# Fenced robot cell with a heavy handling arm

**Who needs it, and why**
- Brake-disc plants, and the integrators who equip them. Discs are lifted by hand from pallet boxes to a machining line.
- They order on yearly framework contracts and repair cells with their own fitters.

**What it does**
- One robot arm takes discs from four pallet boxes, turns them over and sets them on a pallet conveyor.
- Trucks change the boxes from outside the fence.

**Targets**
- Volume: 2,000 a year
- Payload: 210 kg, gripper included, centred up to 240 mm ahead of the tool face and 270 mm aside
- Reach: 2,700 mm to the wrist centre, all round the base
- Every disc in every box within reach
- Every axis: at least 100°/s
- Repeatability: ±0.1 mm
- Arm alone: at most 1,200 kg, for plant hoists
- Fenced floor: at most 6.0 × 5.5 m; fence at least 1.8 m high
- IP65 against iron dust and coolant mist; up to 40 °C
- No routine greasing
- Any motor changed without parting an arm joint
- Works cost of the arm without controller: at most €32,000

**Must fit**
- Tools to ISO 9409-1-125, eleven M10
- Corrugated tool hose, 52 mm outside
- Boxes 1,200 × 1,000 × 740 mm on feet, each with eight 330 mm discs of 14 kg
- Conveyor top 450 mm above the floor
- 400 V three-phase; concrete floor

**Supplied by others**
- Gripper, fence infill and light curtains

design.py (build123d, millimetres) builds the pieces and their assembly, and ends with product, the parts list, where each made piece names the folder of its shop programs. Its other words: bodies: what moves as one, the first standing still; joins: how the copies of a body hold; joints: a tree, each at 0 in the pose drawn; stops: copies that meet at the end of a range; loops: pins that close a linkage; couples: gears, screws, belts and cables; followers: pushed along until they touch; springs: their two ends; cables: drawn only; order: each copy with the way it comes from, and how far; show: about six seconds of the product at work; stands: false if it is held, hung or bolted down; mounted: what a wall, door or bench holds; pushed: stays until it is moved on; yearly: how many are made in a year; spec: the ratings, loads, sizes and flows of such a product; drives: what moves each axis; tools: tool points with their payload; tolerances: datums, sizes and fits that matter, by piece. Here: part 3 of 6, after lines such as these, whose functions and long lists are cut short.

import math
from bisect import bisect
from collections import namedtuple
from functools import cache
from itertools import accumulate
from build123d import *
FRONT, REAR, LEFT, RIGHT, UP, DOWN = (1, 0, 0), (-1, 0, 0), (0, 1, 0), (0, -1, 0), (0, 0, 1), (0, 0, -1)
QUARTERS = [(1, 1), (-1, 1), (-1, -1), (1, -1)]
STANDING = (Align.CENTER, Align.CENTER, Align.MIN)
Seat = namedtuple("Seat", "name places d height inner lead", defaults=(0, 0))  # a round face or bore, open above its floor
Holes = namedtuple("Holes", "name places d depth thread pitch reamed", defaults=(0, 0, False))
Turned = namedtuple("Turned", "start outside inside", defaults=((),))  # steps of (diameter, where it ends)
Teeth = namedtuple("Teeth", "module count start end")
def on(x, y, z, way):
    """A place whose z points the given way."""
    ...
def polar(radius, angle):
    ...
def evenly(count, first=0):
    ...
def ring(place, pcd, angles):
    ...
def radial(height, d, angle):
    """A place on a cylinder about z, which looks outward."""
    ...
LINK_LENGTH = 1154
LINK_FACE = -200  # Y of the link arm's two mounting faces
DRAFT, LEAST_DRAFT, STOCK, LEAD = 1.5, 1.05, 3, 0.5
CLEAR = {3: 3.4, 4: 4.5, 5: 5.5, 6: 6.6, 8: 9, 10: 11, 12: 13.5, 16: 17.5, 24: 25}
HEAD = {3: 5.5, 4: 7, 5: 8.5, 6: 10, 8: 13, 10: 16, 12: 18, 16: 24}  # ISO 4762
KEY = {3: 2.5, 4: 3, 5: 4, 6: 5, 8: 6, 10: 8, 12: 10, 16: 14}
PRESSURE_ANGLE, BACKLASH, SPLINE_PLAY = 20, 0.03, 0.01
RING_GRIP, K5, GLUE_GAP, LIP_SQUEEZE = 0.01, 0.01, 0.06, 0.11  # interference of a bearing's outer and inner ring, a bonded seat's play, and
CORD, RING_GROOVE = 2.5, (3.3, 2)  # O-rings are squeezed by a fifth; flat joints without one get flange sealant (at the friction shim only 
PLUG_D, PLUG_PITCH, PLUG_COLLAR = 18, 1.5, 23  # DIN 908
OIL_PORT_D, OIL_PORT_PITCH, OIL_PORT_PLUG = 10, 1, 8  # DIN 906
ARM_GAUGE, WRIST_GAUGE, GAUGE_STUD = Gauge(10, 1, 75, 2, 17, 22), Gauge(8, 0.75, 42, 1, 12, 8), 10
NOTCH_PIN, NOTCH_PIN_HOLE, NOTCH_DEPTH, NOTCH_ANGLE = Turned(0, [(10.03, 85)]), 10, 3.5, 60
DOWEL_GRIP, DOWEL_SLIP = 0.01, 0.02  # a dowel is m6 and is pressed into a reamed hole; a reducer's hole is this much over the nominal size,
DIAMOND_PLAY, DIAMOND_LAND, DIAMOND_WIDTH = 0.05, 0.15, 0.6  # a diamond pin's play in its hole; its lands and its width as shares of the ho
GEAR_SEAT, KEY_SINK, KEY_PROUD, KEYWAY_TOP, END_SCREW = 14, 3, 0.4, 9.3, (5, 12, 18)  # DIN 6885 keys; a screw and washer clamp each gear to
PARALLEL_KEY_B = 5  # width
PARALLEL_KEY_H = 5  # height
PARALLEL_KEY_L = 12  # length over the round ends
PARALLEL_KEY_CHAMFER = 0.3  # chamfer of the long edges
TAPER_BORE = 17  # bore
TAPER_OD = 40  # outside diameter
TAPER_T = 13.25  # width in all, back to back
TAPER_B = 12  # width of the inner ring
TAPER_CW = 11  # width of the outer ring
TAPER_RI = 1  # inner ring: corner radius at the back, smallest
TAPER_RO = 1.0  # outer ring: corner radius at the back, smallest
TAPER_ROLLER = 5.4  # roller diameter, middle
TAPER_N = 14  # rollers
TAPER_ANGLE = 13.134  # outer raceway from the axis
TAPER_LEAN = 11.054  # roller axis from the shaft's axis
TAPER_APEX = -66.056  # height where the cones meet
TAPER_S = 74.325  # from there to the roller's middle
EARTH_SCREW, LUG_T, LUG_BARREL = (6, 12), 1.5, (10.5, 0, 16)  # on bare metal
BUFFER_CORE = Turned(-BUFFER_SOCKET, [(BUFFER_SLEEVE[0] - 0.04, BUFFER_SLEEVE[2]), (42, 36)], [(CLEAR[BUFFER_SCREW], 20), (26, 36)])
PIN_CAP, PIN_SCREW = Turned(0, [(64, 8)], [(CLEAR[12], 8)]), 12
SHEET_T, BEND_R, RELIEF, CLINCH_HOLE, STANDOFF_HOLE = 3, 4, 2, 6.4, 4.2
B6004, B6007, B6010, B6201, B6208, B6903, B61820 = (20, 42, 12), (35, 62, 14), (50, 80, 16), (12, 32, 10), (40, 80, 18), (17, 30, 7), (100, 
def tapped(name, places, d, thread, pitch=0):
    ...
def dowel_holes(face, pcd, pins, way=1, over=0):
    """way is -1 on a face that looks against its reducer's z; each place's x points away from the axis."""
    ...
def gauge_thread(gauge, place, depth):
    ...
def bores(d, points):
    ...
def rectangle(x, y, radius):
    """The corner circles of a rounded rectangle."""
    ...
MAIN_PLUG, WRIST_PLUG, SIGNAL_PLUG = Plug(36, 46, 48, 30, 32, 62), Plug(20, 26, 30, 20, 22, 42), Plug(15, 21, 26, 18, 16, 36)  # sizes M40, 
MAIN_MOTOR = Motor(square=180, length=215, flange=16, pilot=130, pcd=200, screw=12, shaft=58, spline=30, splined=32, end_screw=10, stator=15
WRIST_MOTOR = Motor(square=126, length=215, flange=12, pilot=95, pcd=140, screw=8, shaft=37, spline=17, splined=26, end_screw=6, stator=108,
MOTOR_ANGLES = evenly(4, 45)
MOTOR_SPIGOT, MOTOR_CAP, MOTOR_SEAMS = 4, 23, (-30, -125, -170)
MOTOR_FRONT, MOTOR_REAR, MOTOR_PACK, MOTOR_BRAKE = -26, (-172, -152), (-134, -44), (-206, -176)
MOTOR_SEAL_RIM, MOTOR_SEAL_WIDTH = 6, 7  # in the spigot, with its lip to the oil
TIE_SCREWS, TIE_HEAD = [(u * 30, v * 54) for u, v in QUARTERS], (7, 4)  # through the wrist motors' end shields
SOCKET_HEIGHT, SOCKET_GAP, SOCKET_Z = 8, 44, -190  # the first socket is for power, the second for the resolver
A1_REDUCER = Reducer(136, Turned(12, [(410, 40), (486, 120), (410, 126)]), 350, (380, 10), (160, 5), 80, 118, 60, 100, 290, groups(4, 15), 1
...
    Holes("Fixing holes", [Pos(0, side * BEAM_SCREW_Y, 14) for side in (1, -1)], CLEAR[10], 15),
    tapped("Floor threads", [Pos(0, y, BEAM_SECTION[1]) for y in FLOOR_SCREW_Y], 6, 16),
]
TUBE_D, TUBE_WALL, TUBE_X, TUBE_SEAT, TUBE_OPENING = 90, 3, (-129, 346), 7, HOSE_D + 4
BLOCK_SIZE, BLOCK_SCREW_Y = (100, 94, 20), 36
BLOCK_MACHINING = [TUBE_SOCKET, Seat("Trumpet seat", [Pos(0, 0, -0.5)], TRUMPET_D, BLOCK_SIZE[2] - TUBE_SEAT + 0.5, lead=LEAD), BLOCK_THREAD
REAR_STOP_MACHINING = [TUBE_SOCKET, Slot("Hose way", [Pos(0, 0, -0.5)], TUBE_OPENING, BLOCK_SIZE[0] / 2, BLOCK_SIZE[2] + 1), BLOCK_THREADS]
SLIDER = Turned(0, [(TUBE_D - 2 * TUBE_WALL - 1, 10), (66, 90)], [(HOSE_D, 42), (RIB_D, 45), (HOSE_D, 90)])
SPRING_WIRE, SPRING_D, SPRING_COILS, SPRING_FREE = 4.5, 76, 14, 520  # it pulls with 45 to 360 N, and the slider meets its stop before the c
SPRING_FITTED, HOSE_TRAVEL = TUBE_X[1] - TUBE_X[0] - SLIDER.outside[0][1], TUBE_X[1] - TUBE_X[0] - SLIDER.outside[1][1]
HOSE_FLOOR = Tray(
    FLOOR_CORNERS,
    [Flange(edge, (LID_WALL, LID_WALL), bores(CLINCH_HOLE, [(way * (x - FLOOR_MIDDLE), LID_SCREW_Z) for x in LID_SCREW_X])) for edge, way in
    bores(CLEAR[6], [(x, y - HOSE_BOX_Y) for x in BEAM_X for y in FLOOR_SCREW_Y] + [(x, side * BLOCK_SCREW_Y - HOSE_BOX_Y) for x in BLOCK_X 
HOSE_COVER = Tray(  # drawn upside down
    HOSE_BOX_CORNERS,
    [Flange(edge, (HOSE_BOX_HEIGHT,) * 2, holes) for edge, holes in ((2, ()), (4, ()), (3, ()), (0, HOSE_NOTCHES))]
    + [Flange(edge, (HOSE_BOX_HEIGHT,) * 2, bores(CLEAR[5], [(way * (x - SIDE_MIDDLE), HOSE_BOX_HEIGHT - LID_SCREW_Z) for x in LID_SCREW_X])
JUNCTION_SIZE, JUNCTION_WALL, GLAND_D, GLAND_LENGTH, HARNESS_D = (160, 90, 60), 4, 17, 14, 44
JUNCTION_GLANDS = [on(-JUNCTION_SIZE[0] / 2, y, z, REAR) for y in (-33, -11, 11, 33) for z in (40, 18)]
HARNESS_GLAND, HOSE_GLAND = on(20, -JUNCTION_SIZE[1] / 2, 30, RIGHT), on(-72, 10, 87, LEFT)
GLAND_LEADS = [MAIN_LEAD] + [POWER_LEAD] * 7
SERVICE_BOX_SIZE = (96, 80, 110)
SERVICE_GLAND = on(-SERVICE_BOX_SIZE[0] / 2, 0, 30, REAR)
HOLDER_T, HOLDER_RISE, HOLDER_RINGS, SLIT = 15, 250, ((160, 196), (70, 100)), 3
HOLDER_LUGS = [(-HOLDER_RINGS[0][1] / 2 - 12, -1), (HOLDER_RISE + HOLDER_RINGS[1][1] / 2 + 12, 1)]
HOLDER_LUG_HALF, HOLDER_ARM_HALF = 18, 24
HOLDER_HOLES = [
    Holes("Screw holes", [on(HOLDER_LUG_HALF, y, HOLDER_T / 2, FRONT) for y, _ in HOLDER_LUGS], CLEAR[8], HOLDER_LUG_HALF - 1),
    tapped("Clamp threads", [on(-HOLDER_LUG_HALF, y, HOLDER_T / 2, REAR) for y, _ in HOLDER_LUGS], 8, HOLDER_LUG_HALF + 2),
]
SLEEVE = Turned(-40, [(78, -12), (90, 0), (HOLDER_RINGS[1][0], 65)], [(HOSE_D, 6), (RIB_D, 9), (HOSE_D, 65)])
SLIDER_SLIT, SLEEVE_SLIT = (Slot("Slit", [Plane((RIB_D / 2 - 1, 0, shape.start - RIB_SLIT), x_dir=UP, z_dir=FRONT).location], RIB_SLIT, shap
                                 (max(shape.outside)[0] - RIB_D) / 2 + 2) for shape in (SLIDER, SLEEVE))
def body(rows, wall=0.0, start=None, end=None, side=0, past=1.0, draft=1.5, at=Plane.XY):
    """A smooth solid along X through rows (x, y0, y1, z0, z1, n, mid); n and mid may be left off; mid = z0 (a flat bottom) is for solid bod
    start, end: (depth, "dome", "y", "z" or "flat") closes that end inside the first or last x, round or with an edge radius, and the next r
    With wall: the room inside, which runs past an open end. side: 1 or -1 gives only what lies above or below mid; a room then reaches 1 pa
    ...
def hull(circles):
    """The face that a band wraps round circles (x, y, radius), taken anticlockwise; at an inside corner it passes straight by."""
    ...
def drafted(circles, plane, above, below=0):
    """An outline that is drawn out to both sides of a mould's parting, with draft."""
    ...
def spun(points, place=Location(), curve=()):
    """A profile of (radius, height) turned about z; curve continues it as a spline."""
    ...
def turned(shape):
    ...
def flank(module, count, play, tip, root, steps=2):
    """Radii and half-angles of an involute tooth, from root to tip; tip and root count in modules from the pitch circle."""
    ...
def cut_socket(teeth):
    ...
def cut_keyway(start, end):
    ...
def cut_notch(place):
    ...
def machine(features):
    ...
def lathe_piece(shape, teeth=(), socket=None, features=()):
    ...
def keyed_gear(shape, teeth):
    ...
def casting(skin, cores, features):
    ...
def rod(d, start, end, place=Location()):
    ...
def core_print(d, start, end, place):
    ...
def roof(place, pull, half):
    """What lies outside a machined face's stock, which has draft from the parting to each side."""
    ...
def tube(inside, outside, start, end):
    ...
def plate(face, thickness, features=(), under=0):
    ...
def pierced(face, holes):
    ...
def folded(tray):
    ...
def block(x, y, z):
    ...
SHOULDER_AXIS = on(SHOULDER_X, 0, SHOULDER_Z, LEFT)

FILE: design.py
@cache
def carousel_skin():
    cheek, pads = -CHEEK_Y, STOCK - A2_BUFFER_Y
    with BuildPart() as skin:
        add(body(CAROUSEL_ROWS, **CAROUSEL_ENDS))
        add(spun([SHOULDER_DOME[-1], (0, 170), (0, CHEEK_Y - STOCK), (215, CHEEK_Y - STOCK), SHOULDER_DOME[0]], SHOULDER_AXIS, SHOULDER_DOME))
        add(spun([SKIRT[-1], (0, SKIRT[-1][1]), (0, CAROUSEL_FOOT - 9), (SKIRT[0][0], CAROUSEL_FOOT - 9), SKIRT[0]], curve=SKIRT) - roof(on(0, 0, CAROUSEL_FOOT, DOWN), LEFT, SKIRT[0][0]))
        add(drafted(CHEEK, Plane.XZ, cheek - 1, TAIL_LEFT))
        add(drafted(TAIL_LUG, Plane.XZ, cheek + 8, TAIL_LEFT - 12))
        add(drafted(TAIL_PAD, Plane.XZ, cheek - 25, TAIL_LEFT - 25))
        add(drafted(SKIRT_RIB, Plane.XZ.offset(cheek - 60), 85))
        add(drafted([(PIVOT_X, PIVOT_Z, 56)], Plane.XZ.offset(cheek - 20), STOCK - PIVOT_FACE - cheek + 20))
        for lug in (FRONT_LUG, GAUGE_LUG):
            add(drafted(lug, Plane.XZ.offset(cheek - 20), pads - cheek + 20, A2_GAUGE_Y + cheek - 20))
        add(drafted(BUFFER_BOSSES[1:], Plane.XZ.offset(cheek - 20), pads - cheek + 20))
    return skin.part


@cache
def carousel_cores():
    with BuildPart() as core:
        add(body(CAROUSEL_ROWS, CAROUSEL_WALL, **CAROUSEL_ENDS))
        add(spun([SHOULDER_ROOM[-1], (0, 154), (0, BOWL_FLOOR), (200, BOWL_FLOOR), SHOULDER_ROOM[0]], SHOULDER_AXIS, SHOULDER_ROOM))
        add(rod(470, -130, BOWL_FLOOR + STOCK, SHOULDER_AXIS), mode=Mode.SUBTRACT)
        add(block((-400, 600), (-300, 300), (300, CAROUSEL_FLOOR + 2)), mode=Mode.SUBTRACT)
        for well, floor, top in ((MOTOR_WELL, CAROUSEL_FLOOR + 2, WELL_TOP), (TAIL_WELL, TAIL_WELL_FLOOR, WELL_TOP - 100)):
            add(Solid.extrude(Pos(0, 0, floor) * hull(well), (0, 0, top + 10 - floor)) - roof(on(0, 0, top, UP), LEFT, 190))
        add(rod(232, CAROUSEL_FLOOR - 2, A1_MOTOR_Z + STOCK, Pos(*A1_MOTOR_XY)), mode=Mode.SUBTRACT)
        add(spun([(0, -150), (165, -150), (167, -79), (121, -79), (121, 0), (BOWL_D / 2 + 2, 100), (BOWL_D / 2, 210), (0, 210)], SHOULDER_AXIS))
        add(spun([(0, 280), (202, 310), (202, 385), (190, A1_BEARING_Z), (84, A1_BEARING_Z), (78, A1_BEARING_Z - STOCK), (47, A1_BEARING_Z - STOCK), (47, 450), (0, 450)]))
        add([drafted(TAIL_ROOM, Plane.XZ, 78, TAIL_LEFT - 18), core_print(PIN_D - 6, 60, 50 - PIVOT_FACE, on(PIVOT_X, 0, PIVOT_Z, RIGHT))])
        add(rod(MAIN_MOTOR.pilot - 6, 380, 460, Pos(*A1_MOTOR_XY)) - rod(150, 370, 436))
    return [core.part]


def make_carousel():
    return casting(carousel_skin(), carousel_cores(), CAROUSEL_MACHINING)


LINK_PLANE = Plane.XZ.offset(-LINK_PARTING)


@cache
def link_arm_skin():
    inner = LINK_FACE - LINK_PARTING
    with BuildPart() as skin:
        add(body(LINK_ROWS, **LINK_ENDS))
        add(drafted([(0, 0, 164)], LINK_PLANE, 0, inner + STOCK))
        add(drafted([(0, LINK_LENGTH, 130)], LINK_PLANE, 0, inner + STOCK))
        add(drafted(ROD_BOSS, LINK_PLANE, LINK_PARTING - ROD_BOSS_Y, inner - 2))
        add(drafted([(A2_DOG[0] * 0.7, A2_DOG[1] * 0.7, 34), A2_DOG], LINK_PLANE, 8, inner - 2))
        add(drafted([A2_DOG[:2] + (A2_DOG[2] - 2,)], LINK_PLANE.offset(20 - inner), 0, DOG_Y - LINK_FACE + 20))
        add(drafted([A3_DOG], LINK_PLANE.offset(20 - inner), 0, DOG_Y - LINK_FACE + 20))
        add(drafted([(NOTCH_LUG[0] * 0.8, NOTCH_LUG[1] * 0.8, 40), NOTCH_LUG], LINK_PLANE, 8, inner - 6))
        add(drafted([(0, LINK_LENGTH + A3_GAUGE_R - 37, 36), (0, LINK_LENGTH + A3_GAUGE_R, 18)], LINK_PLANE, LINK_PARTING - A3_GAUGE_Y + STOCK, inner - 6))
        add(drafted([(*A2_NOTCH_XZ, 18)], LINK_PLANE, 0, inner + STOCK))
    return skin.part


@cache
def link_arm_openings():
    """The arch over the shoulder, the rod's slot and the elbow's window."""
    return [drafted(ARCH, LINK_PLANE, 140, SHOULDER_DISC_Y - LINK_PARTING),
            drafted(ROD_SLOT, LINK_PLANE, LINK_PARTING - ROD_Y + ROD_SLOT_HALF, ROD_Y + ROD_SLOT_HALF - LINK_PARTING),
            drafted(ELBOW_WINDOW, LINK_PLANE, 110, ELBOW_DISC_Y - LINK_PARTING)]


@cache
def link_arm_cores():
    arch, slot, window = link_arm_openings()
    with BuildPart() as core:
        add(body(LINK_ROWS, LINK_WALL, **LINK_ENDS))
        add(rod(450, SHOULDER_DISC_Y - 1, -150, on(0, 0, 0, LEFT)), mode=Mode.SUBTRACT)
        add([rod(d, ELBOW_DISC_Y - 1, -150, on(0, 0, z, LEFT)) for d, z in ((360, LINK_LENGTH), (80, A3_DOG[1]))], mode=Mode.SUBTRACT)
        add(rod(26, -A2_NOTCH.depth - 8, 0, A2_NOTCH.places[0]), mode=Mode.SUBTRACT)
        add(arch)
        add(drafted([(x, z, r + 0.5) for x, z, r in (*ROD_BOSS[:2], (-182, 112, 14))], LINK_PLANE, 150, 80), mode=Mode.SUBTRACT)
        add([slot, window, *(core_print(PIN_D - 6, -1, length, on(ROD_PIN_X, ROD_Y, 0, way)) for way, length in ((RIGHT, 120), (LEFT, 115)))])
    return [core.part]


def make_link_arm():
    return casting(link_arm_skin(), link_arm_cores(), LINK_MACHINING)


FOREARM_AXIS = on(0, 0, AXIS_Z, FRONT)


@cache
def forearm_skin():
    face = STOCK - A3_CASE.position.Y
    with BuildPart() as skin:
        add(body(FOREARM_ROWS, at=Plane.XZ))
        gearcase = Solid.extrude(Plane.YZ.offset(FOREARM_BACK - 8) * hull(GEARCASE), (GEARCASE_END - FOREARM_BACK + 16, 0, 0))
        add(gearcase - roof(on(FOREARM_BACK, 0, 0, REAR), LEFT, 140) - roof(on(GEARCASE_END, 0, 0, FRONT), LEFT, 140))
        add(spun([(0, FOREARM_END - 44), (112, FOREARM_END - 44), (WRIST_D / 2 + 1, FOREARM_END - 26), (WRIST_D / 2 + 1, FOREARM_END + STOCK), (0, FOREARM_END + STOCK)], FOREARM_AXIS))
        add(drafted([(0, 0, 175)], Plane.XZ, face, 10))
        add(drafted([(*A3_BUFFER_XZ[0], 34), (*A3_BUFFER_XZ[1], 34), (166, 36, 30)], Plane.XZ, STOCK - A3_BUFFER_Y, 10))
        add(Solid.make_loft([Wire.make_polygon([(x, y, z - 2), (x, y, z + 2), (x, y + 24, z + 14), (x, y + 24, z - 5)]) for x, y, z in FOREARM_RIB], ruled=True))
        add(drafted([(*A3_NOTCH_XZ, 18), (*polar(150, 90 + A3_ZEROED), 24)], Plane.XZ, face, 10))
        add(drafted([(LEAD_CLAMPS[0].position.X, LEAD_CLAMPS[0].position.Z, 14)], Plane.XZ.offset(-80), 0, LEAD_CLAMPS[0].position.Y + STOCK - 80))
        add(drafted([(0, 0, 118)], Plane.XZ.offset(-40), 0, A3_MOTOR_Y + STOCK - 40))
        add(drafted([(ARM_JUNCTION.position.X + side * 52, ARM_JUNCTION.position.Z, 30) for side in (-1, 1)], Plane.XZ.offset(-80), 0, ARM_JUNCTION.position.Y + STOCK - 80))
        add(drafted([(BEAM_X[1] + u * 12, 125 + v * 38, 12) for u, v in QUARTERS], Plane.XZ, 72, 72))
        add(drafted([(0, 0, 132)], Plane.XZ.offset(face + 1), 0, face + 1 + A3_FLOOR - STOCK), mode=Mode.SUBTRACT)
    return skin.part


@cache
def forearm_cores():
    with BuildPart() as core:
        add(body(FOREARM_ROWS, FOREARM_WALL, at=Plane.XZ))
        add([block((-200, BULKHEAD[1]), (-200, 200), (-250, 250)), block((FOREARM_END - 32, 800), (-200, 200), (-250, 250))], mode=Mode.SUBTRACT)
        add([rod(364, -A3_WALL, 200, on(0, 0, 0, RIGHT)), rod(232, A3_MOTOR_Y - 30, 200, on(0, 0, 0, LEFT))], mode=Mode.SUBTRACT)
        add([rod(30, -20, 0, place) for place in ring(ARM_JUNCTION * Pos(0, 0, -4), JUNCTION_SCREW_GAP, (0, 180))], mode=Mode.SUBTRACT)
        add(Solid.extrude(Plane.YZ.offset(BULKHEAD[0] - 2) * hull(GEAR_ROOM), (-135, 0, 0)) - roof(on(FOREARM_BACK - 50, 0, 0, REAR), LEFT, 120))
        add(rod(288, -A3_FLOOR - 8, 200, on(0, 0, 0, RIGHT)), mode=Mode.SUBTRACT)
        add([rod(24, -26, 10, place) for place in (TOP_CLAMP, LEAD_CLAMPS[0])], mode=Mode.SUBTRACT)
        add(rod(24, -GEAR_ROOM_BOSS, 0, GEAR_ROOM_SCREW), mode=Mode.SUBTRACT)
        add(rod(66, -130, -60, FOREARM_AXIS))
        add([rod(174, FOREARM_END - 50, FOREARM_END + STOCK, FOREARM_AXIS), core_print(WRIST_D + 2, FOREARM_END + STOCK, FOREARM_END + 70, FOREARM_AXIS)])  # it leaves a flat end for the casting to stand on
        add(drafted([(0, 0, MAIN_MOTOR.pilot / 2 - 2)], Plane.XZ.offset(-70), 0, 100))
    return [core.part]


def make_forearm():
    return casting(forearm_skin(), forearm_cores(), FOREARM_MACHINING)


@cache
def neck_skin():
    with BuildPart() as skin:
        add(body(NECK_ROWS))
        add(rod(NECK_FLANGE_D, NECK_BACK - 8, NECK_FLANGE + 8, on(0, 0, 0, FRONT)) - [roof(face, UP, NECK_FLANGE_D / 2) for face in (on(NECK_BACK, 0, 0, REAR), on(NECK_FLANGE, 0, 0, FRONT))])
        add(rod(HEAD_D, HEAD_RIGHT - 8, HEAD_LEFT + 8, on(0, 0, 0, LEFT)) - [roof(face, UP, HEAD_D / 2) for face in (on(0, HEAD_RIGHT, 0, RIGHT), on(0, HEAD_LEFT, 0, LEFT))])
    return skin.part


@cache
def neck_cores():
    with BuildPart() as core:
        add(core_print(NECK_BORE, 12, 50 - NECK_BACK, on(0, 0, 0, REAR)))
        add(spun([(0, -95), (20, -90), (20, -26), (33, -26), (33, 95), (0, 102)], on(0, 0, 0, LEFT)))
    return [core.part]


def make_neck():
    return casting(neck_skin(), neck_cores(), NECK_MACHINING)


@cache
def fork_skin():
    with BuildPart() as skin:
        add(body(LEFT_CHEEK, start=(120, "y")))
        add(body(RIGHT_CHEEK, start=(88, "y")))
        add(spun(BRIDGE, on(0, 0, 0, FRONT)) - roof(A6_CASE, UP, BRIDGE[3][0]))
        add(rod(222, 70, FORK_LEFT + 8, on(0, 0, 0, LEFT)) - roof(A5_CASE, UP, 111))
        add(Solid.extrude(Plane.XZ.offset(80) * hull(COVER), (0, FORK_RIGHT + 72, 0)) - roof(on(0, FORK_RIGHT, 0, RIGHT), UP, 80))
        right, left = FORK_GAP
        lean = 160 * math.tan(math.radians(LEAST_DRAFT))
        gap = Wire.make_polygon([(-160, y, z) for y, z in ((right, 0), (right - lean, -160), (left + lean, -160), (left, 0), (left + lean, 160), (right - lean, 160))])
        slot = Solid.extrude(Face(gap), (340, 0, 0)) & Solid.extrude(Plane.XZ.offset(-80) * Face(Wire.make_polygon(FORK_SLOT)), (0, -160, 0))
        pad = spun([(0, -70), (45, -70), (41, -49), (0, -44)], on(FORK_SHAFT_X, 0, 0, LEFT)) & block((FORK_SLOT[3][0] + 0.5, 160), (-80, 0), (-60, 60))
        add(slot - pad, mode=Mode.SUBTRACT)
    return skin.part

@cache
def fork_cores():
    cartridge = on(FORK_SHAFT_X, 0, 0, RIGHT)
    with BuildPart() as bridge:
        add(spun([(0, 98), (34, 102), (63, 132), (71, 143), (71, 200), (0, 210)], on(0, 0, 0, FRONT)))
        add(rod(86, 22, 90, cartridge), mode=Mode.SUBTRACT)
        add(spun([(0, 5), (21, 11), (21, 55), (32, 56), (32, 150), (0, 157)], cartridge))
    return [spun([(0, FORK_GAP[1] - 20), (79, FORK_GAP[1] - 0.5), (79, FORK_LEFT + 40), (0, FORK_LEFT + 55)], on(0, 0, 0, LEFT)), bridge.part]


def make_fork():
    return casting(fork_skin(), fork_cores(), FORK_MACHINING)


# ======== Pedestal, stop and connector box
def floor_plate_face():
    return pierced(hull([(0, 0, FLOOR_PLATE_D / 2)]), bores(FLOOR_PLATE_HOLE, [(0, 0)]) + bores(ANCHOR_D, [polar(ANCHOR_PCD / 2, angle) for angle in ANCHOR_ANGLES]))


def make_floor_plate():
    return plate(floor_plate_face(), FLOOR_PLATE_T)


def make_drum_half():
    gap = math.degrees(DRUM_GAP / DRUM_D)
    with BuildPart() as half:
        with BuildSketch(Plane.XZ.rotated((0, 0, gap))):
            with Locations((DRUM_D / 2, 0)):
                Rectangle(DRUM_T, DRUM_HEIGHT, align=(Align.MAX, Align.MIN))
        revolve(axis=Axis.Z, revolution_arc=180 - 2 * gap)
    return half.part


def top_plate_face():
    return pierced(hull([(0, 0, TOP_PLATE_D / 2)]), bores(TOP_PLATE_HOLE, [(0, 0)]))


def make_top_plate():
    return plate(top_plate_face(), TOP_PLATE_T, TOP_PLATE_MACHINING)


def make_stop_block():
    with BuildPart() as bar:
        with Locations((TOWER_X, 0, BASE_TOP)):
            Box(*TOWER_SIZE, align=STANDING)
        machine(STOP_BLOCK_HOLES)
    return bar.part


def stop_plate_face():
    with BuildSketch() as outline:
        add([hull(STOP_PLATE), Rot(0, 0, A1_REDUCER.gauge[2]) * hull(GAUGE_EAR)])
        add(hull(STOP_SLOT), mode=Mode.SUBTRACT)
    return outline.face()


def make_stop_plate():
    return plate(stop_plate_face(), STOP_PLATE_T, STOP_PLATE_HOLES, TOWER_TOP)


def make_stop_pin():
    return lathe_piece(STOP_PIN, features=STOP_PIN_HOLES)


def make_pin_cap():
    return lathe_piece(PIN_CAP)


def make_buffer_core():
    return lathe_piece(BUFFER_CORE)


def make_stop_bracket():
    return plate(hull(STOP_BRACKET), STOP_BRACKET_T, STOP_BRACKET_HOLES)


def make_connector_box():
    return folded(CONNECTOR_BOX)


def make_box_lid():
    return folded(BOX_LID)


def make_resolver_board():
    with BuildPart() as board:
        Box(*BOARD_SIZE, align=STANDING)
        with Locations(*BOARD_HOLES):
            Hole(1.6)
    return board.part


# ======== Turned pieces
def make_cable_tube():
    return lathe_piece(CABLE_TUBE)


def make_a1_pinion():
    return lathe_piece(A1_PINION, [A1_PINION_TEETH], A1_PINION_SPLINE)


def make_a1_wheel():
    return lathe_piece(A1_WHEEL, [A1_WHEEL_TEETH], A1_WHEEL_SPLINE)


def make_a1_spacer():
    return lathe_piece(A1_SPACER)


def make_motor_flange():
    return lathe_piece(MOTOR_FLANGE, features=MOTOR_FLANGE_HOLES)


def make_rear_pin():
    return lathe_piece(REAR_PIN, features=REAR_PIN_HOLES)


def make_rod_pin():
    return lathe_piece(ROD_PIN, features=ROD_PIN_HOLES)


def make_notch_pin():
    with BuildPart() as pin:
        add(turned(NOTCH_PIN))
        cut_notch(Pos(0, 0, NOTCH_PIN.outside[0][1]))
    return pin.part


def make_a3_shaft():
    return lathe_piece(A3_SHAFT, A3_SHAFT_TEETH, A3_SHAFT_SOCKET)


def make_a4_tube():
    return lathe_piece(A4_TUBE, A4_TUBE_TEETH)


def make_a5_tube():
    return lathe_piece(A5_TUBE, A5_TUBE_TEETH)


def make_a6_shaft():
    return lathe_piece(A6_SHAFT, A6_SHAFT_TEETH, A6_SHAFT_SOCKET)


def make_a4_wheel():
    return lathe_piece(A4_WHEEL, [A4_WHEEL_TEETH], A4_WHEEL_SPLINE)


def make_a5_wheel():
    return lathe_piece(A5_WHEEL, [A5_WHEEL_TEETH], A5_WHEEL_SPLINE)


def make_a6_wheel():
    return lathe_piece(A6_WHEEL, [A6_WHEEL_TEETH], A6_WHEEL_SPLINE)


def make_a4_pinion():
    return lathe_piece(A4_PINION, [A4_PINION_TEETH], PINION_SPLINE)


def make_a5_pinion():
    return lathe_piece(A5_PINION, [A5_PINION_TEETH], PINION_SPLINE)


def make_a6_pinion():
    return lathe_piece(A6_PINION, [A6_PINION_TEETH], PINION_SPLINE)


def make_wrist_adapter():
    return lathe_piece(WRIST_ADAPTER, features=WRIST_ADAPTER_HOLES)


def make_a5_wrist_shaft():
    return lathe_piece(A5_WRIST_SHAFT, A5_WRIST_TEETH, A5_WRIST_SOCKET)


def make_a6_wrist_shaft():
    return lathe_piece(A6_WRIST_SHAFT, A6_WRIST_TEETH, features=A6_WRIST_KEYED)


def make_cartridge():
    return lathe_piece(CARTRIDGE, features=CARTRIDGE_HOLES)


def make_cross_shaft():
    return lathe_piece(CROSS_SHAFT, features=CROSS_SHAFT_KEYED)


def make_cross_gear():
    return keyed_gear(CROSS_GEAR, CROSS_GEAR_TEETH)


def make_fork_gear():
    return keyed_gear(FORK_GEAR, FORK_GEAR_TEETH)


def make_reducer_cap():
    with BuildPart() as cap:
        add(turned(REDUCER_CAP))
        machine(REDUCER_CAP_HOLES)
    return cap.part


def make_tool_flange():
    return lathe_piece(TOOL_FLANGE, features=TOOL_FLANGE_HOLES)


# ======== Plates and the hose guide
def make_motor_plate():
    with BuildPart() as piece:
        extrude(Plane.YZ.offset(PLATE_OUTSIDE) * hull(GEARCASE), MOTOR_PLATE_T, dir=FRONT)
        machine(MOTOR_PLATE_MACHINING)
    return piece.part


def make_gear_cover():
    with BuildPart() as cover:
        extrude(Plane.XZ.offset(-FORK_RIGHT) * hull(COVER), COVER_T, dir=RIGHT)
        machine(COVER_MACHINING)
    return cover.part


def make_beam():
    with BuildPart() as beam:
        add(block((-BEAM_SECTION[0] / 2, BEAM_SECTION[0] / 2), BEAM_SPAN, (0, BEAM_SECTION[1])))
        machine(BEAM_HOLES)
    return beam.part


def make_hose_floor():
    return folded(HOSE_FLOOR)


def make_hose_cover():
    return folded(HOSE_COVER)


def hose_block(features):
    with BuildPart() as piece:
        Box(*BLOCK_SIZE, align=STANDING)
        machine(features)
    return piece.part


def make_retractor_block():
    return hose_block(BLOCK_MACHINING)


def make_retractor_stop():
    return hose_block(REAR_STOP_MACHINING)


def make_retractor_tube():
    with BuildPart() as piece:
        Cylinder(TUBE_D / 2, TUBE_X[1] - TUBE_X[0], align=STANDING)
        Hole(TUBE_D / 2 - TUBE_WALL)
        Box(TUBE_D, TUBE_OPENING, TUBE_X[1] - TUBE_X[0], align=(Align.MIN, Align.CENTER, Align.MIN), mode=Mode.SUBTRACT)
    return piece.part


def make_retractor_slider():
    return lathe_piece(SLIDER, features=[SLIDER_SLIT])


def make_retractor_spring():
    with BuildPart() as spring:
        Cylinder(SPRING_D / 2, SPRING_FITTED, align=STANDING)
        Hole(SPRING_D / 2 - SPRING_WIRE)
    return spring.part


def holder_face():
    with BuildSketch() as outline:
        Rectangle(2 * HOLDER_ARM_HALF, HOLDER_RISE, align=(Align.CENTER, Align.MIN))
        for middle, (inside, outside), (lug, way) in zip((0, HOLDER_RISE), HOLDER_RINGS, HOLDER_LUGS):
            with Locations((0, lug - way * 10)):
                Rectangle(2 * HOLDER_LUG_HALF, 44)
            with Locations((0, middle)):
                Circle(outside / 2)
                Circle(inside / 2, mode=Mode.SUBTRACT)
            with Locations((0, lug - way * 10)):
                Rectangle(SLIT, 60, mode=Mode.SUBTRACT)
    return outline.face()


def make_hose_holder():
    return plate(holder_face(), HOLDER_T, HOLDER_HOLES)


def make_hose_sleeve():
    return lathe_piece(SLEEVE, features=[SLEEVE_SLIT])


# ======== Bought: servomotors. z runs out along the shaft from the flange
def ring_groove(d, z):
    """The groove for an O-ring, in a face that looks up."""
    return tube(d, d + 2 * RING_GROOVE[0], z - RING_GROOVE[1], z)


def make_o_ring(d):
    return Solid.make_torus((d + CORD) / 2, CORD / 2)


def motor_bearing_size(motor):
    return motor.journal, 2 * motor.journal, 0.4 * motor.journal


def make_motor_housing(motor, sockets):
    half, notch = motor.square / 2, motor.pcd / 8 ** 0.5 - HEAD[motor.screw] / 2 - 2
    _, seat, width = motor_bearing_size(motor)
    room, way, end = motor.stator / 2, motor.journal / 2 + 1, -motor.length - MOTOR_CAP
    with BuildPart() as housing:
        extrude(hull(rectangle((-half, half), (-half, half), motor.square / 12)), motor.length, dir=DOWN)
        for u, v in QUARTERS:
            extrude(Pos(0, 0, -motor.flange) * hull([(u * (notch + 30) + 22 * a, v * (notch + 30) + 22 * b, 8) for a, b in QUARTERS]), motor.length, dir=DOWN, mode=Mode.SUBTRACT)
        for z in MOTOR_SEAMS:
            add(block((-half - 1, half + 1), (-half - 1, half + 1), (z - 1, z + 1)) - block((1 - half, half - 1), (1 - half, half - 1), (z - 1, z + 1)), mode=Mode.SUBTRACT)
        add([rod(motor.pilot, 0, MOTOR_SPIGOT), rod(0.75 * motor.square, end, -motor.length), *(rod(plug.thread, 0, SOCKET_HEIGHT, place) for plug, place in zip((motor.plug, SIGNAL_PLUG), sockets))])
        for x, y in TIE_SCREWS * (motor is WRIST_MOTOR):
            add(rod(TIE_HEAD[0], -motor.length - TIE_HEAD[1], -motor.length, Pos(x, y)))
            add(Pos(x, y) * hexagon(KEY[4], -motor.length - TIE_HEAD[1], -motor.length - 2), mode=Mode.SUBTRACT)
        add(spun([(0, MOTOR_SPIGOT), (way, MOTOR_SPIGOT), (way, MOTOR_FRONT + width), (seat / 2, MOTOR_FRONT + width), (seat / 2, MOTOR_FRONT), (room, MOTOR_FRONT), (room, MOTOR_REAR[1]), (seat / 2, MOTOR_REAR[1]),
                  (seat / 2, MOTOR_REAR[1] - width), (way, MOTOR_REAR[1] - width), (way, MOTOR_REAR[0]), (0.8 * room, MOTOR_REAR[0]), (0.8 * room, MOTOR_BRAKE[0] - 2), (seat / 2, MOTOR_BRAKE[0] - 2), (seat / 2, end + 4), (0, end + 4)]), mode=Mode.SUBTRACT)
        add([ring_groove(motor.o_ring, 0), rod(motor.journal + 2 * MOTOR_SEAL_RIM, MOTOR_SPIGOT - MOTOR_SEAL_WIDTH, MOTOR_SPIGOT)], mode=Mode.SUBTRACT)
        machine([Holes("Fixing holes", ring(Location(), motor.pcd, MOTOR_ANGLES), CLEAR[motor.screw], motor.flange + 1)])
    return housing.part


def make_motor_stator(motor):
    with BuildPart() as stator:
        add(tube(0.56 * motor.stator, motor.stator, *MOTOR_PACK))
        add(tube(0.62 * motor.stator, 0.9 * motor.stator, MOTOR_PACK[0] - 14, MOTOR_PACK[1] + 14))  # the winding's ends
    return stator.part


def motor_threads(motor):
    return [tapped("Pinion thread", [Pos(0, 0, motor.shaft)], motor.end_screw, 2.5 * motor.end_screw)]


def make_motor_rotor(motor):
    journal, disc = motor.journal - 0.06, sum(MOTOR_BRAKE) / 2
    steps = [(0.6 * motor.journal, disc - 3), (0.6 * motor.stator, disc + 3), (journal, MOTOR_REAR[1] + 0.1), (journal + 8, MOTOR_PACK[0]), (0.56 * motor.stator - 1.5, MOTOR_PACK[1]),
             (journal + 8, MOTOR_FRONT - 0.1), (journal, motor.shaft - motor.splined), (motor.spline + 2, motor.shaft)]
    return lathe_piece(Turned(6 - motor.length - MOTOR_CAP, steps), [Teeth(1, motor.spline, motor.shaft - motor.splined, motor.shaft)], features=motor_threads(motor))


def make_motor_brake(motor):
    disc = sum(MOTOR_BRAKE) / 2
    with BuildPart() as brake:
        add(tube(motor.journal + 4, 0.8 * motor.stator, *MOTOR_BRAKE))
        add(rod(0.6 * motor.stator + 2, disc - 3.3, disc + 3.3), mode=Mode.SUBTRACT)
    return brake.part


def make_motor_resolver(motor):
    return tube(0.6 * motor.journal + 1, 2 * motor.journal, 7 - motor.length - MOTOR_CAP, 2 - motor.length)


def make_motor_bearing(motor):
    inside, outside, width = motor_bearing_size(motor)
    return tube(inside, outside, 0, width)


def make_motor_seal(motor):
    return make_shaft_seal(motor.journal, motor.journal + 2 * MOTOR_SEAL_RIM, MOTOR_SEAL_WIDTH, LIP_SQUEEZE)


def make_motor_plug(size):
    with BuildPart() as plug:
        add(turned(Turned(0, [(size.nut, 10), (size.nut - 2, size.height)], [(size.thread, SOCKET_HEIGHT + 1), (0, size.height)])))
        add(on(0, 0, size.rise, FRONT) * turned(Turned(0, [(size.outlet - 3, size.nut / 2 + 3), (size.outlet, size.length - 6), (size.outlet - 6, size.length)])))
    return plug.part


# ======== Bought: cycloidal reducers, with their teeth left plain
def carrier_end(unit):
    return round(HOLD_FLANGE * unit.length)


def station(unit, share):
    return unit.case.start + share * (carrier_end(unit) - unit.case.start)


def race(unit):
    """The diameters of the pin ring and of the main bearings' seats."""
    depth = round(0.05 * unit.carrier)
    return unit.carrier + depth, unit.carrier + 2 * depth


def case_flange(unit):
    """Where the case's flange begins and ends."""
    k = max(range(len(unit.case.outside)), key=lambda k: unit.case.outside[k][0])
    return unit.case.outside[k - 1][1] if k else unit.case.start, unit.case.outside[k][1]


def crank_places(unit):
    return ring(Location(), 2 * unit.crank, CRANK_ANGLES)


def posts(unit, start, end, spare=0):
    inner, outer = 0.27 * unit.carrier - spare, 0.46 * unit.carrier + spare
    half = POST_ANGLE + math.degrees(spare / inner)
    section = Face(Wire.make_polygon([(inner, 0, start), (outer, 0, start), (outer, 0, end), (inner, 0, end)]))
    return [Rot(0, 0, middle - half) * Solid.revolve(section, 2 * half, Axis.Z) for middle in evenly(3)]


def oil_ports(unit):
    """One to fill, and one opposite to drain."""
    height, d, first_angle = unit.port
    places = [radial(height, d, angle) for angle in evenly(2, first_angle)]
    return Holes("Oil ports", places, OIL_PORT_D, (d - unit.carrier) / 2, OIL_PORT_PLUG + 3, OIL_PORT_PITCH)


def case_holes(unit):
    """Oil ports, the dowel's hole, and a wrist axis's way for its zeroing cartridge."""
    start, end = case_flange(unit)
    face, way = (on(0, 0, start, DOWN), -1) if unit is A5_REDUCER else (Pos(0, 0, end), 1)
    dowel = dowel_holes(face, unit.case_pcd, unit.case_pins, way, DOWEL_SLIP)
    ways = [gauge_thread(WRIST_GAUGE, radial(*unit.gauge), WRIST_GAUGE.reach)] if unit in (A4_REDUCER, A5_REDUCER, A6_REDUCER) else []
    return [oil_ports(unit), dowel, *(way._replace(thread=way.thread * (unit is A5_REDUCER)) for way in ways)]


def notch_place(unit, gauge):
    return radial(*unit.gauge) * Pos(0, 0, -gauge.reach - gauge.gap)


def make_reducer_case(unit):
    pins, seat = race(unit)
    start, end = case_flange(unit)
    with BuildPart() as case:
        add(turned(unit.case._replace(inside=[(seat, station(unit, FRONT_BEARING[1])), (pins, station(unit, REAR_BEARING[0])), (seat, unit.case.outside[-1][1])])))
        machine([Holes("Case holes", ring(Pos(0, 0, end), unit.case_pcd, unit.case_angles), CLEAR[unit.case_screw], end - start), *case_holes(unit)])
        add(ring_groove(unit.o_ring, end), mode=Mode.SUBTRACT)
        if unit is A1_REDUCER:
            cut_notch(notch_place(unit, ARM_GAUGE))
            for place in ring(Location(), unit.case_pcd + 10, evenly(len(unit.case_angles))):
                add(rod(SCALLOP_D, start, SCALLOP_TOP, place), mode=Mode.SUBTRACT)
        if unit is A4_REDUCER:
            machine([Seat("Counterbores", ring(Pos(0, 0, start), unit.case_pcd, unit.case_angles), 18, A4_COUNTERBORE)])
    return case.part


def carrier_holes(unit):
    if unit.out_thread:
        threads = tapped("Output threads", ring(on(0, 0, 0, DOWN), unit.out_pcd, unit.out_angles), unit.out_screw, unit.out_thread)._replace(depth=unit.out_thread + 1)
        return [threads, A6_ANVIL_PORT] if unit is A6_REDUCER else [threads]
    return [Holes("Output holes", ring(Pos(0, 0, carrier_end(unit)), unit.out_pcd, unit.out_angles), CLEAR[unit.out_screw], carrier_end(unit))]

def make_reducer_carrier(unit):
    rim, journal, end = race(unit)[0], unit.carrier - 0.06, carrier_end(unit)
    front, rear = station(unit, FRONT_BEARING[1] + 0.01), station(unit, REAR_BEARING[0])
    with BuildPart() as carrier:
        add(turned(Turned(-unit.spigot[1], [(unit.spigot[0], 0), (max(unit.lip[0], rim), unit.lip[1]), (rim - 0.06, station(unit, FRONT_BEARING[0]) - 0.05), (journal, front)], [(unit.bore, front)])))
        add(turned(Turned(rear, [(journal, station(unit, REAR_BEARING[1]) + 0.05), (rim, end)], [(unit.land, end)])))
        add(posts(unit, front, rear))
        for place in crank_places(unit):
            add(rod(0.11 * unit.carrier, station(unit, FRONT_BEARING[0]), end, place), mode=Mode.SUBTRACT)
        machine([*carrier_holes(unit), dowel_holes(on(0, 0, 0, DOWN), unit.out_pcd, unit.out_pins, -1, DOWEL_SLIP)])
        if unit.input_bearings:
            (_, seat, width), heights = unit.input_bearings
            add([room for z in heights for room in (rod(seat, z, z + width), rod(seat - 6, z - INPUT_RELIEF, z + width + INPUT_RELIEF))], mode=Mode.SUBTRACT)
        if unit in (A4_REDUCER, A5_REDUCER, A6_REDUCER):
            cut_notch(notch_place(unit, WRIST_GAUGE))
    return carrier.part


def make_reducer_disc(unit):
    thickness = station(unit, DISCS[0][1]) - station(unit, DISCS[0][0])
    with BuildPart() as disc:
        add(tube(unit.land + 12, race(unit)[0] - 2 * ECCENTRIC - 1, 0, thickness))
        add([*posts(unit, 0, thickness, 2 * ECCENTRIC), *(rod(0.15 * unit.carrier, 0, thickness, place) for place in crank_places(unit))], mode=Mode.SUBTRACT)
    return disc.part


def disc_places(unit):
    return [Pos(side * ECCENTRIC, 0, station(unit, start)) for side, (start, _) in zip((1, -1), DISCS)]


def make_reducer_crank(unit):
    planet = carrier_end(unit) + round(0.025 * unit.length), round(0.97 * unit.length)
    with BuildPart() as crank:
        add(rod(0.11 * unit.carrier, station(unit, FRONT_BEARING[0]), planet[0]))
        for side, shares in zip((1, -1), DISCS):
            add(rod(0.15 * unit.carrier, *(station(unit, share) for share in shares), Pos(side * ECCENTRIC, 0)))
        add(rod(2 * (unit.crank - unit.sun) - 0.6, *planet))
    return crank.part


def make_reducer_bearing(unit):
    return tube(unit.carrier, race(unit)[1], 0, station(unit, FRONT_BEARING[1]) - station(unit, FRONT_BEARING[0]))


def bearing_places(unit):
    return [Pos(0, 0, station(unit, start)) for start, _ in (FRONT_BEARING, REAR_BEARING)]


def make_reducer_seal(unit):
    return make_shaft_seal(*race(unit), station(unit, SEAL_END) - unit.case.start, LIP_SQUEEZE)


# ======== Bought: standard parts
def make_shaft_seal(inside, outside, width, squeeze=0):
    r, room = inside / 2, (outside - inside) / 2
    return spun([(r + a * room, b * width) for a, b in ((0.25, 0), (1, 0), (1, 1), (0.72, 1), (0.72, 0.3), (0.4, 0.3), (0.4, 0.95), (0.22, 0.95), (-squeeze, 0.72), (0.2, 0.3))])


def make_bearing_ring(size, outer):
    """The rolling elements are one ridge on the inner ring, which runs in the outer ring's track; the thin section bearing has plain rings"""
    inside, outside, width = size
    split, ridge = inside + 0.32 * (outside - inside), 0.1 * (outside - inside)
    seat, race_, way = (outside / 2, split / 2 + 0.3, -0.3) if outer else (inside / 2, split / 2, 0.3)
    half = width / 4 + 0.05 * outer
    track = [(race_ + ridge * up, width / 2 + side * half) for up, side in ((0, 1), (1, 1), (1, -1), (0, -1))]
    return spun([(race_, 0), (seat + way, 0), (seat, 0.3), (seat, width - 0.3), (seat + way, width), (race_, width), *track * (size != B61820)])


def make_circlip(clip, inner=False):
    r, way = clip.groove / 2, -1 if inner else 1
    with BuildPart() as ring_:
        with BuildSketch():
            Circle(r + clip.lug * (not inner))
            Circle(r - clip.lug * inner, mode=Mode.SUBTRACT)
            free = hull([(0, 0.2 * way * clip.width, r + 0.8 * way * clip.width)])
            add((free if inner else Circle(2 * r, mode=Mode.PRIVATE) - free) - Pos(0, -r) * Rectangle(3 * clip.lug, 2 * r, mode=Mode.PRIVATE), mode=Mode.SUBTRACT)
            Rectangle(clip.lug, 2 * r, align=(Align.CENTER, Align.MAX), mode=Mode.SUBTRACT)
            with Locations(*[(x, -math.sqrt((r + 0.55 * way * clip.lug) ** 2 - x * x)) for x in (-clip.lug, clip.lug)]):
                Circle(0.2 * clip.lug, mode=Mode.SUBTRACT)
        extrude(amount=clip.thickness)
    return ring_.part


def make_mitre_gear(gear):
    """A straight mitre gear with a splined or keyed bore; its cone's apex is the origin."""
    m, pitch = MITRE_MODULE, MITRE_MODULE * gear.teeth / 2
    cone = pitch * 2 ** 0.5
    inner = 1 - gear.face / cone
    at = lambda share, height: (share * (pitch + height / 2 ** 0.5), share * (pitch - height / 2 ** 0.5))
    side = flank(m, gear.teeth * 2 ** 0.5, BACKLASH, 1.3, 1.25)
    bore = gear.spline / 2 - 0.85 if gear.spline else GEAR_SEAT / 2
    gap = [polar(r, way * (180 / gear.teeth / 2 ** 0.5 - half)) for way in (-1, 1) for r, half in side[::-way]]
    sections = [Wire.make_polygon([(at(share, u - cone)[0], share * v, at(share, u - cone)[1]) for u, v in gap]) for share in (inner - 0.05, 1.05)]
    with BuildPart() as piece:
        add(spun([(bore, gear.front), (2 * inner * pitch - gear.front, gear.front), at(inner, m), at(1, m), (pitch - m, pitch + m), (gear.hub / 2, pitch + m), (gear.hub / 2, gear.back), (bore, gear.back)]))
        with PolarLocations(0, gear.teeth, 180 / gear.teeth):
            add(Solid.make_loft(sections, ruled=True), mode=Mode.SUBTRACT)
        if gear.spline:
            cut_socket(Teeth(1, gear.spline, gear.front, gear.back))
        else:
            cut_keyway(gear.front, gear.back)
    return piece.part


def make_shim(inside, outside, thickness):
    """DIN 988."""
    return tube(inside, outside, 0, thickness)


def make_friction_shim():
    """Its holes let the A5 carrier's screws and dowel through."""
    inside, outside, thickness = FRICTION_SHIM
    holes = [polar(A5_REDUCER.out_pcd / 2, angle) for angle in A5_REDUCER.out_angles + A5_REDUCER.out_pins.angles]
    return plate(pierced(hull([(0, 0, outside / 2)]), bores(inside, [(0, 0)]) + bores(CLEAR[10], holes)), thickness)


def make_parallel_key_key():
    with BuildPart() as key:
        with BuildSketch():
            SlotOverall(PARALLEL_KEY_L, PARALLEL_KEY_B)
        extrude(amount=PARALLEL_KEY_H)
        chamfer(key.faces().sort_by(Axis.Z)[0].edges() + key.faces().sort_by(Axis.Z)[-1].edges(), PARALLEL_KEY_CHAMFER)
    return key.part


def make_taper_outer_ring():
    slope = math.tan(math.radians(TAPER_ANGLE))
    with BuildPart() as ring:
        Cylinder(TAPER_OD / 2, TAPER_CW, align=(Align.CENTER, Align.CENTER, Align.MIN))
        fillet(ring.edges().filter_by(GeomType.CIRCLE).sort_by(Axis.Z)[0], TAPER_RO)
        Cone(0.04 - TAPER_APEX * slope, 0.04 + (TAPER_CW - TAPER_APEX) * slope, TAPER_CW, align=(Align.CENTER, Align.CENTER, Align.MIN), mode=Mode.SUBTRACT)
    return ring.part


def make_taper_inner_ring():
    half = math.radians(TAPER_ANGLE - TAPER_LEAN)  # the roller's own taper
    slope = math.tan(math.radians(TAPER_LEAN) - half)
    long = 0.68 * TAPER_B
    low, high = TAPER_T - 0.87 * TAPER_B, TAPER_T - 0.19 * TAPER_B  # the raceway lies between two ribs
    r_low, r_high = (low - TAPER_APEX) * slope + 0.05, (high - TAPER_APEX) * slope + 0.05
    cage = (TAPER_BORE + TAPER_OD) / 4 + 0.2 * TAPER_ROLLER
    flare = 0.41 * TAPER_B * math.tan(math.radians(TAPER_LEAN))
    with BuildPart() as ring:
        with Locations((0, 0, (low + high) / 2)):
            Cone(cage - flare, cage + flare, 0.82 * TAPER_B)
            Cone(cage - flare - 0.12 * TAPER_ROLLER, cage + flare - 0.12 * TAPER_ROLLER, 0.82 * TAPER_B, mode=Mode.SUBTRACT)
        with Locations(*[Rot(0, 0, 360 * k / TAPER_N) * Pos(0, 0, TAPER_APEX) * Rot(0, TAPER_LEAN, 0) * Pos(0, 0, TAPER_S) for k in range(TAPER_N)]):
            Cone((TAPER_S - long / 2) * math.tan(half), (TAPER_S + long / 2) * math.tan(half), long)
        with BuildSketch(Plane.XZ):
            Polygon((TAPER_BORE / 2, TAPER_T - TAPER_B), (r_low + 0.12 * TAPER_ROLLER, TAPER_T - TAPER_B), (r_low + 0.12 * TAPER_ROLLER, low), (r_low, low), (r_high, high),
                    (r_high + 0.35 * TAPER_ROLLER, high), (r_high + 0.35 * TAPER_ROLLER, TAPER_T), (TAPER_BORE / 2, TAPER_T), align=None)
        revolve(axis=Axis.Z)
        fillet(ring.edges().filter_by(GeomType.CIRCLE).group_by(Axis.Z)[-1].sort_by(SortBy.RADIUS)[0], TAPER_RI)
    return ring.part


def hexagon(flats, start, end):
    return Solid.extrude(Face(Wire.make_polygon([(*polar(flats / 3 ** 0.5, angle), start) for angle in evenly(6)])), (0, 0, end - start))


@cache
def make_cap_screw(d, length):
    """ISO 4762."""
    with BuildPart() as screw:
        add(spun([(0, -length), (0.4 * d, -length), (d / 2, 0.1 * d - length), (d / 2, 0), (HEAD[d] / 2, 0), (HEAD[d] / 2, 0.9 * d), (HEAD[d] / 2 - 0.1 * d, d), (0, d)]))
        add(hexagon(KEY[d], d / 2, d), mode=Mode.SUBTRACT)
    return screw.part


def make_end_screw(d, length, washer):
    """A socket screw whose washer is captive."""
    with BuildPart() as screw:
        add(Pos(0, 0, d / 3) * make_cap_screw(d, length + d / 3))
        add(rod(washer, 0, d / 3))
    return screw.part


def make_hexagon_bolt(d, length, flats, height):
    """ISO 4017."""
    with BuildPart() as bolt:
        add([hexagon(flats, 0, height), rod(d, -length, 0)])
    return bolt.part


def make_nut(d, flats, height):
    with BuildPart() as nut:
        add(hexagon(flats, 0, height))
        Hole(d / 2)
    return nut.part


def make_clinch_nut():
    return spun([(2.5, -0.9), (CLINCH_HOLE / 2, -0.9), (CLINCH_HOLE / 2, 0), (4.35, 0), (4.35, 2), (2.5, 2)])


def make_dowel(d, length):
    """ISO 2338."""
    return spun([(0, 0), (d / 2 - 0.5, 0), (d / 2, 1), (d / 2, length - 1), (d / 2 - 0.5, length), (0, length)])


def make_flat_sided_pin(d, length, grip, over=0):
    """Its upper half is a diamond whose two lands bear only across x, so that the distance to the round pin or pilot is free; over is what its hole has above d."""
    land, half = DIAMOND_LAND * d / 2, DIAMOND_WIDTH * d / 2
    with BuildPart() as pin:
        add(make_dowel(d + over - DIAMOND_PLAY, length))
        with BuildSketch():
            Polygon((half, 0), (land, d / 2), (-land, d / 2), (-half, 0), (-land, -d / 2), (land, -d / 2), align=None)
        extrude(amount=length, mode=Mode.INTERSECT)
        add(make_dowel(d + grip, length / 2))
    return pin.part


def make_port_plug():
    with BuildPart() as plug:
        add(rod(OIL_PORT_D, -OIL_PORT_PLUG, 0))
        add(hexagon(5, -4, 0), mode=Mode.SUBTRACT)
    return plug.part


def make_harness_clamp(d, rise):
    with BuildPart() as clamp:
        add([rod(10, -14, 0), hexagon(17, 0, rise - d / 2 - 2), tube(d + 1, d + 10, -12, 12).moved(on(0, 0, rise, LEFT))])
    return clamp.part


def make_earth_lug():
    x, _, height = LUG_BARREL
    with BuildPart() as lug:
        extrude(hull([(0, 0, 6), (x, 0, 4.4)]), LUG_T, dir=UP)
        add(rod(8, 0, height, Pos(x, 0)))
        Hole(3.2)
    return lug.part


def make_oil_plug():
    with BuildPart() as plug:
        add(turned(Turned(-12, [(PLUG_D, 0), (PLUG_COLLAR, 4)])))
        add(hexagon(8, -3.5, 4), mode=Mode.SUBTRACT)
    return plug.part


def make_buffer(d, height, screw, stud):
    return spun([(0, -stud), (screw / 2, -stud), (screw / 2, 0), (d / 2, 0), (d / 2, height - d / 10), (0.4 * d, height), (0, height)])


def make_zeroing_cartridge(gauge):
    """Its sprung pin is drawn back, as it is while the arm works."""
    with BuildPart() as cartridge:
        add([rod(gauge.d, -GAUGE_STUD, 0), hexagon(gauge.flats, 0, gauge.height / 2), rod(gauge.flats - 3, 0, gauge.height)])
        add(spun([(0, -gauge.reach), (1.5, 4 - gauge.reach), (gauge.d / 2 - 1, 4 - gauge.reach), (gauge.d / 2 - 1, -GAUGE_STUD), (0, -GAUGE_STUD)]))
    return cartridge.part


# ======== Bought: counterbalance, boxes and connectors
def cylinder_ports():
    return [on(MANIFOLD_X - MANIFOLD_SIZE[0] / 2, side * ACCUMULATOR_OFFSET, 0, REAR) for side in (1, -1)], on(MANIFOLD_X, GAUGE_Y, -MANIFOLD_SIZE[2] / 2, DOWN)


def cylinder_threads():
    return [tapped("Accumulator ports", cylinder_ports()[0], PORT_D, PORT_DEPTH + 3, 1.5), Holes("Fitting ports", [cylinder_ports()[1], *FITTINGS], FITTING_D, MANIFOLD_SIZE[2] / 2 - 2, 13, 1.5),
            Holes("Breather port", [BREATHER], BREATHER_D, 12, 9, 1)]


def make_cylinder_barrel():
    with BuildPart() as barrel:
        with Locations((MANIFOLD_X, 0)):
            Box(*MANIFOLD_SIZE)
        add(on(0, 0, 0, FRONT) * turned(BARREL._replace(inside=())))
        add(turned(Turned(ROD_Y - PIVOT_FACE + 0.5, [(70, -EYE_WIDTH / 2), (REAR_EYE_D, EYE_WIDTH / 2)])))
        Hole(BUSH[1] / 2)
        add([rod(d, start, end, on(0, 0, 0, FRONT)) for (_, start), (d, end) in zip(BARREL.inside, BARREL.inside[1:])], mode=Mode.SUBTRACT)
        outlet = BARREL.inside[1][1] - OIL_WAY / 2 - 0.5
        for side in (1, -1):  # oil ways: out of the bore's end, back through the head, and along the manifold
            add(rod(OIL_WAY, 0, OIL_WAY_Y, on(outlet, 0, 0, (0, side, 0))), mode=Mode.SUBTRACT)
            add(rod(OIL_WAY - 1, MANIFOLD_X - 5, outlet + 3, on(0, side * OIL_WAY_Y, 0, FRONT)), mode=Mode.SUBTRACT)
            add(rod(OIL_WAY, OIL_WAY_Y, ACCUMULATOR_OFFSET + 10, on(MANIFOLD_X - 2, 0, 0, (0, side, 0))), mode=Mode.SUBTRACT)
        machine(cylinder_threads())
    return barrel.part


def make_cylinder_rod():
    with BuildPart() as piston_rod:
        add(on(0, 0, 0, FRONT) * turned(Turned(PISTON[0], [(CYLINDER_BORE - 0.1, PISTON[1]), (ROD_D, CYLINDER_SPAN - ROD_EYE_D / 2 + 8)])))
        with Locations((CYLINDER_SPAN, 0)):
            Cylinder(ROD_EYE_D / 2, EYE_WIDTH)
            Hole(BUSH[1] / 2)
    return piston_rod.part


def make_accumulator():
    (neck, start), (_, end) = ACCUMULATOR[0], ACCUMULATOR[-1]
    with BuildPart() as vessel:
        add(spun([(neck, end), (neck, end + 10), (0, end + 10), (0, -PORT_DEPTH), (PORT_D / 2, -PORT_DEPTH), (PORT_D / 2, 0), (neck, 0), (neck, start)], curve=ACCUMULATOR))
        add([rod(2 * max(ACCUMULATOR)[0] + 3, *ACCUMULATOR_SEAM), hexagon(32, 0, 12)])  # girth weld and spanner flats
        room = [(r - 6, z + (start + end - 2 * z) / 20) for r, z in ACCUMULATOR]
        add(spun([room[-1], (0, room[-1][1]), (0, -PORT_DEPTH), (4, -PORT_DEPTH), (4, room[0][1]), room[0]], curve=room), mode=Mode.SUBTRACT)
    return vessel.part


def make_pressure_gauge():
    with BuildPart() as gauge:
        add(turned(Turned(-10, [(12, 0), (16, 10), (63, 34)], [(0, 32), (57, 34)])))
    return gauge.part


def make_fitting(d, stud_length, flats, height):
    with BuildPart() as fitting:
        add([rod(d, -stud_length, 0), hexagon(flats, 0, height / 3), rod(flats - 2, height / 3, height)])
    return fitting.part


def terminal_box(size):
    """A die-cast box with a lid seam, and two sunk holes for its screws."""
    x, y = (-size[0] / 2, size[0] / 2), (-size[1] / 2, size[1] / 2)
    with BuildPart() as box:
        extrude(hull(rectangle(x, y, 8)), size[2], dir=UP)
        extrude(Pos(0, 0, size[2] - 12) * pierced(hull(rectangle(x, y, 7)), [[(a, b, r - 1) for a, b, r in rectangle(x, y, 8)]]), 1, dir=UP, mode=Mode.SUBTRACT)
        extrude(Pos(0, 0, JUNCTION_WALL) * hull([(a, b, r - JUNCTION_WALL) for a, b, r in rectangle(x, y, 8)]), size[2] - 2 * JUNCTION_WALL, dir=UP, mode=Mode.SUBTRACT)
        for place in ring(Location(), JUNCTION_SCREW_GAP, (0, 180)):
            add(rod(16, 0, size[2], place))
            add([rod(12, 10, size[2], place), rod(CLEAR[6], 0, 10, place)], mode=Mode.SUBTRACT)
    return box.part


def make_arm_junction():
    with BuildPart() as box:
        add(terminal_box(JUNCTION_SIZE))
        add([rod(d + 7, -1, GLAND_LENGTH, place) for d, place in zip(GLAND_LEADS, JUNCTION_GLANDS)])
        add([rod(HARNESS_D + 10, -1, GLAND_LENGTH, HARNESS_GLAND), rod(HOSE_D + 10, -45, GLAND_LENGTH, HOSE_GLAND)])
        add([rod(d + 0.5, -JUNCTION_WALL, GLAND_LENGTH, place) for d, place in zip(GLAND_LEADS, JUNCTION_GLANDS)] + [rod(HARNESS_D + 1, -JUNCTION_WALL, GLAND_LENGTH, HARNESS_GLAND), rod(HOSE_D + 1, -40, GLAND_LENGTH, HOSE_GLAND)], mode=Mode.SUBTRACT)
    return box.part


def make_service_box():
    with BuildPart() as box:
        add(terminal_box(SERVICE_BOX_SIZE))
        add(rod(GLAND_D, -1, GLAND_LENGTH, SERVICE_GLAND))
        add(rod(11, -JUNCTION_WALL, GLAND_LENGTH, SERVICE_GLAND), mode=Mode.SUBTRACT)
    return box.part


def power_socket_threads():
    return [tapped("Fixing threads", [on(x, y, 0, DOWN) for x, y in POWER_SCREWS], 4, 9)]
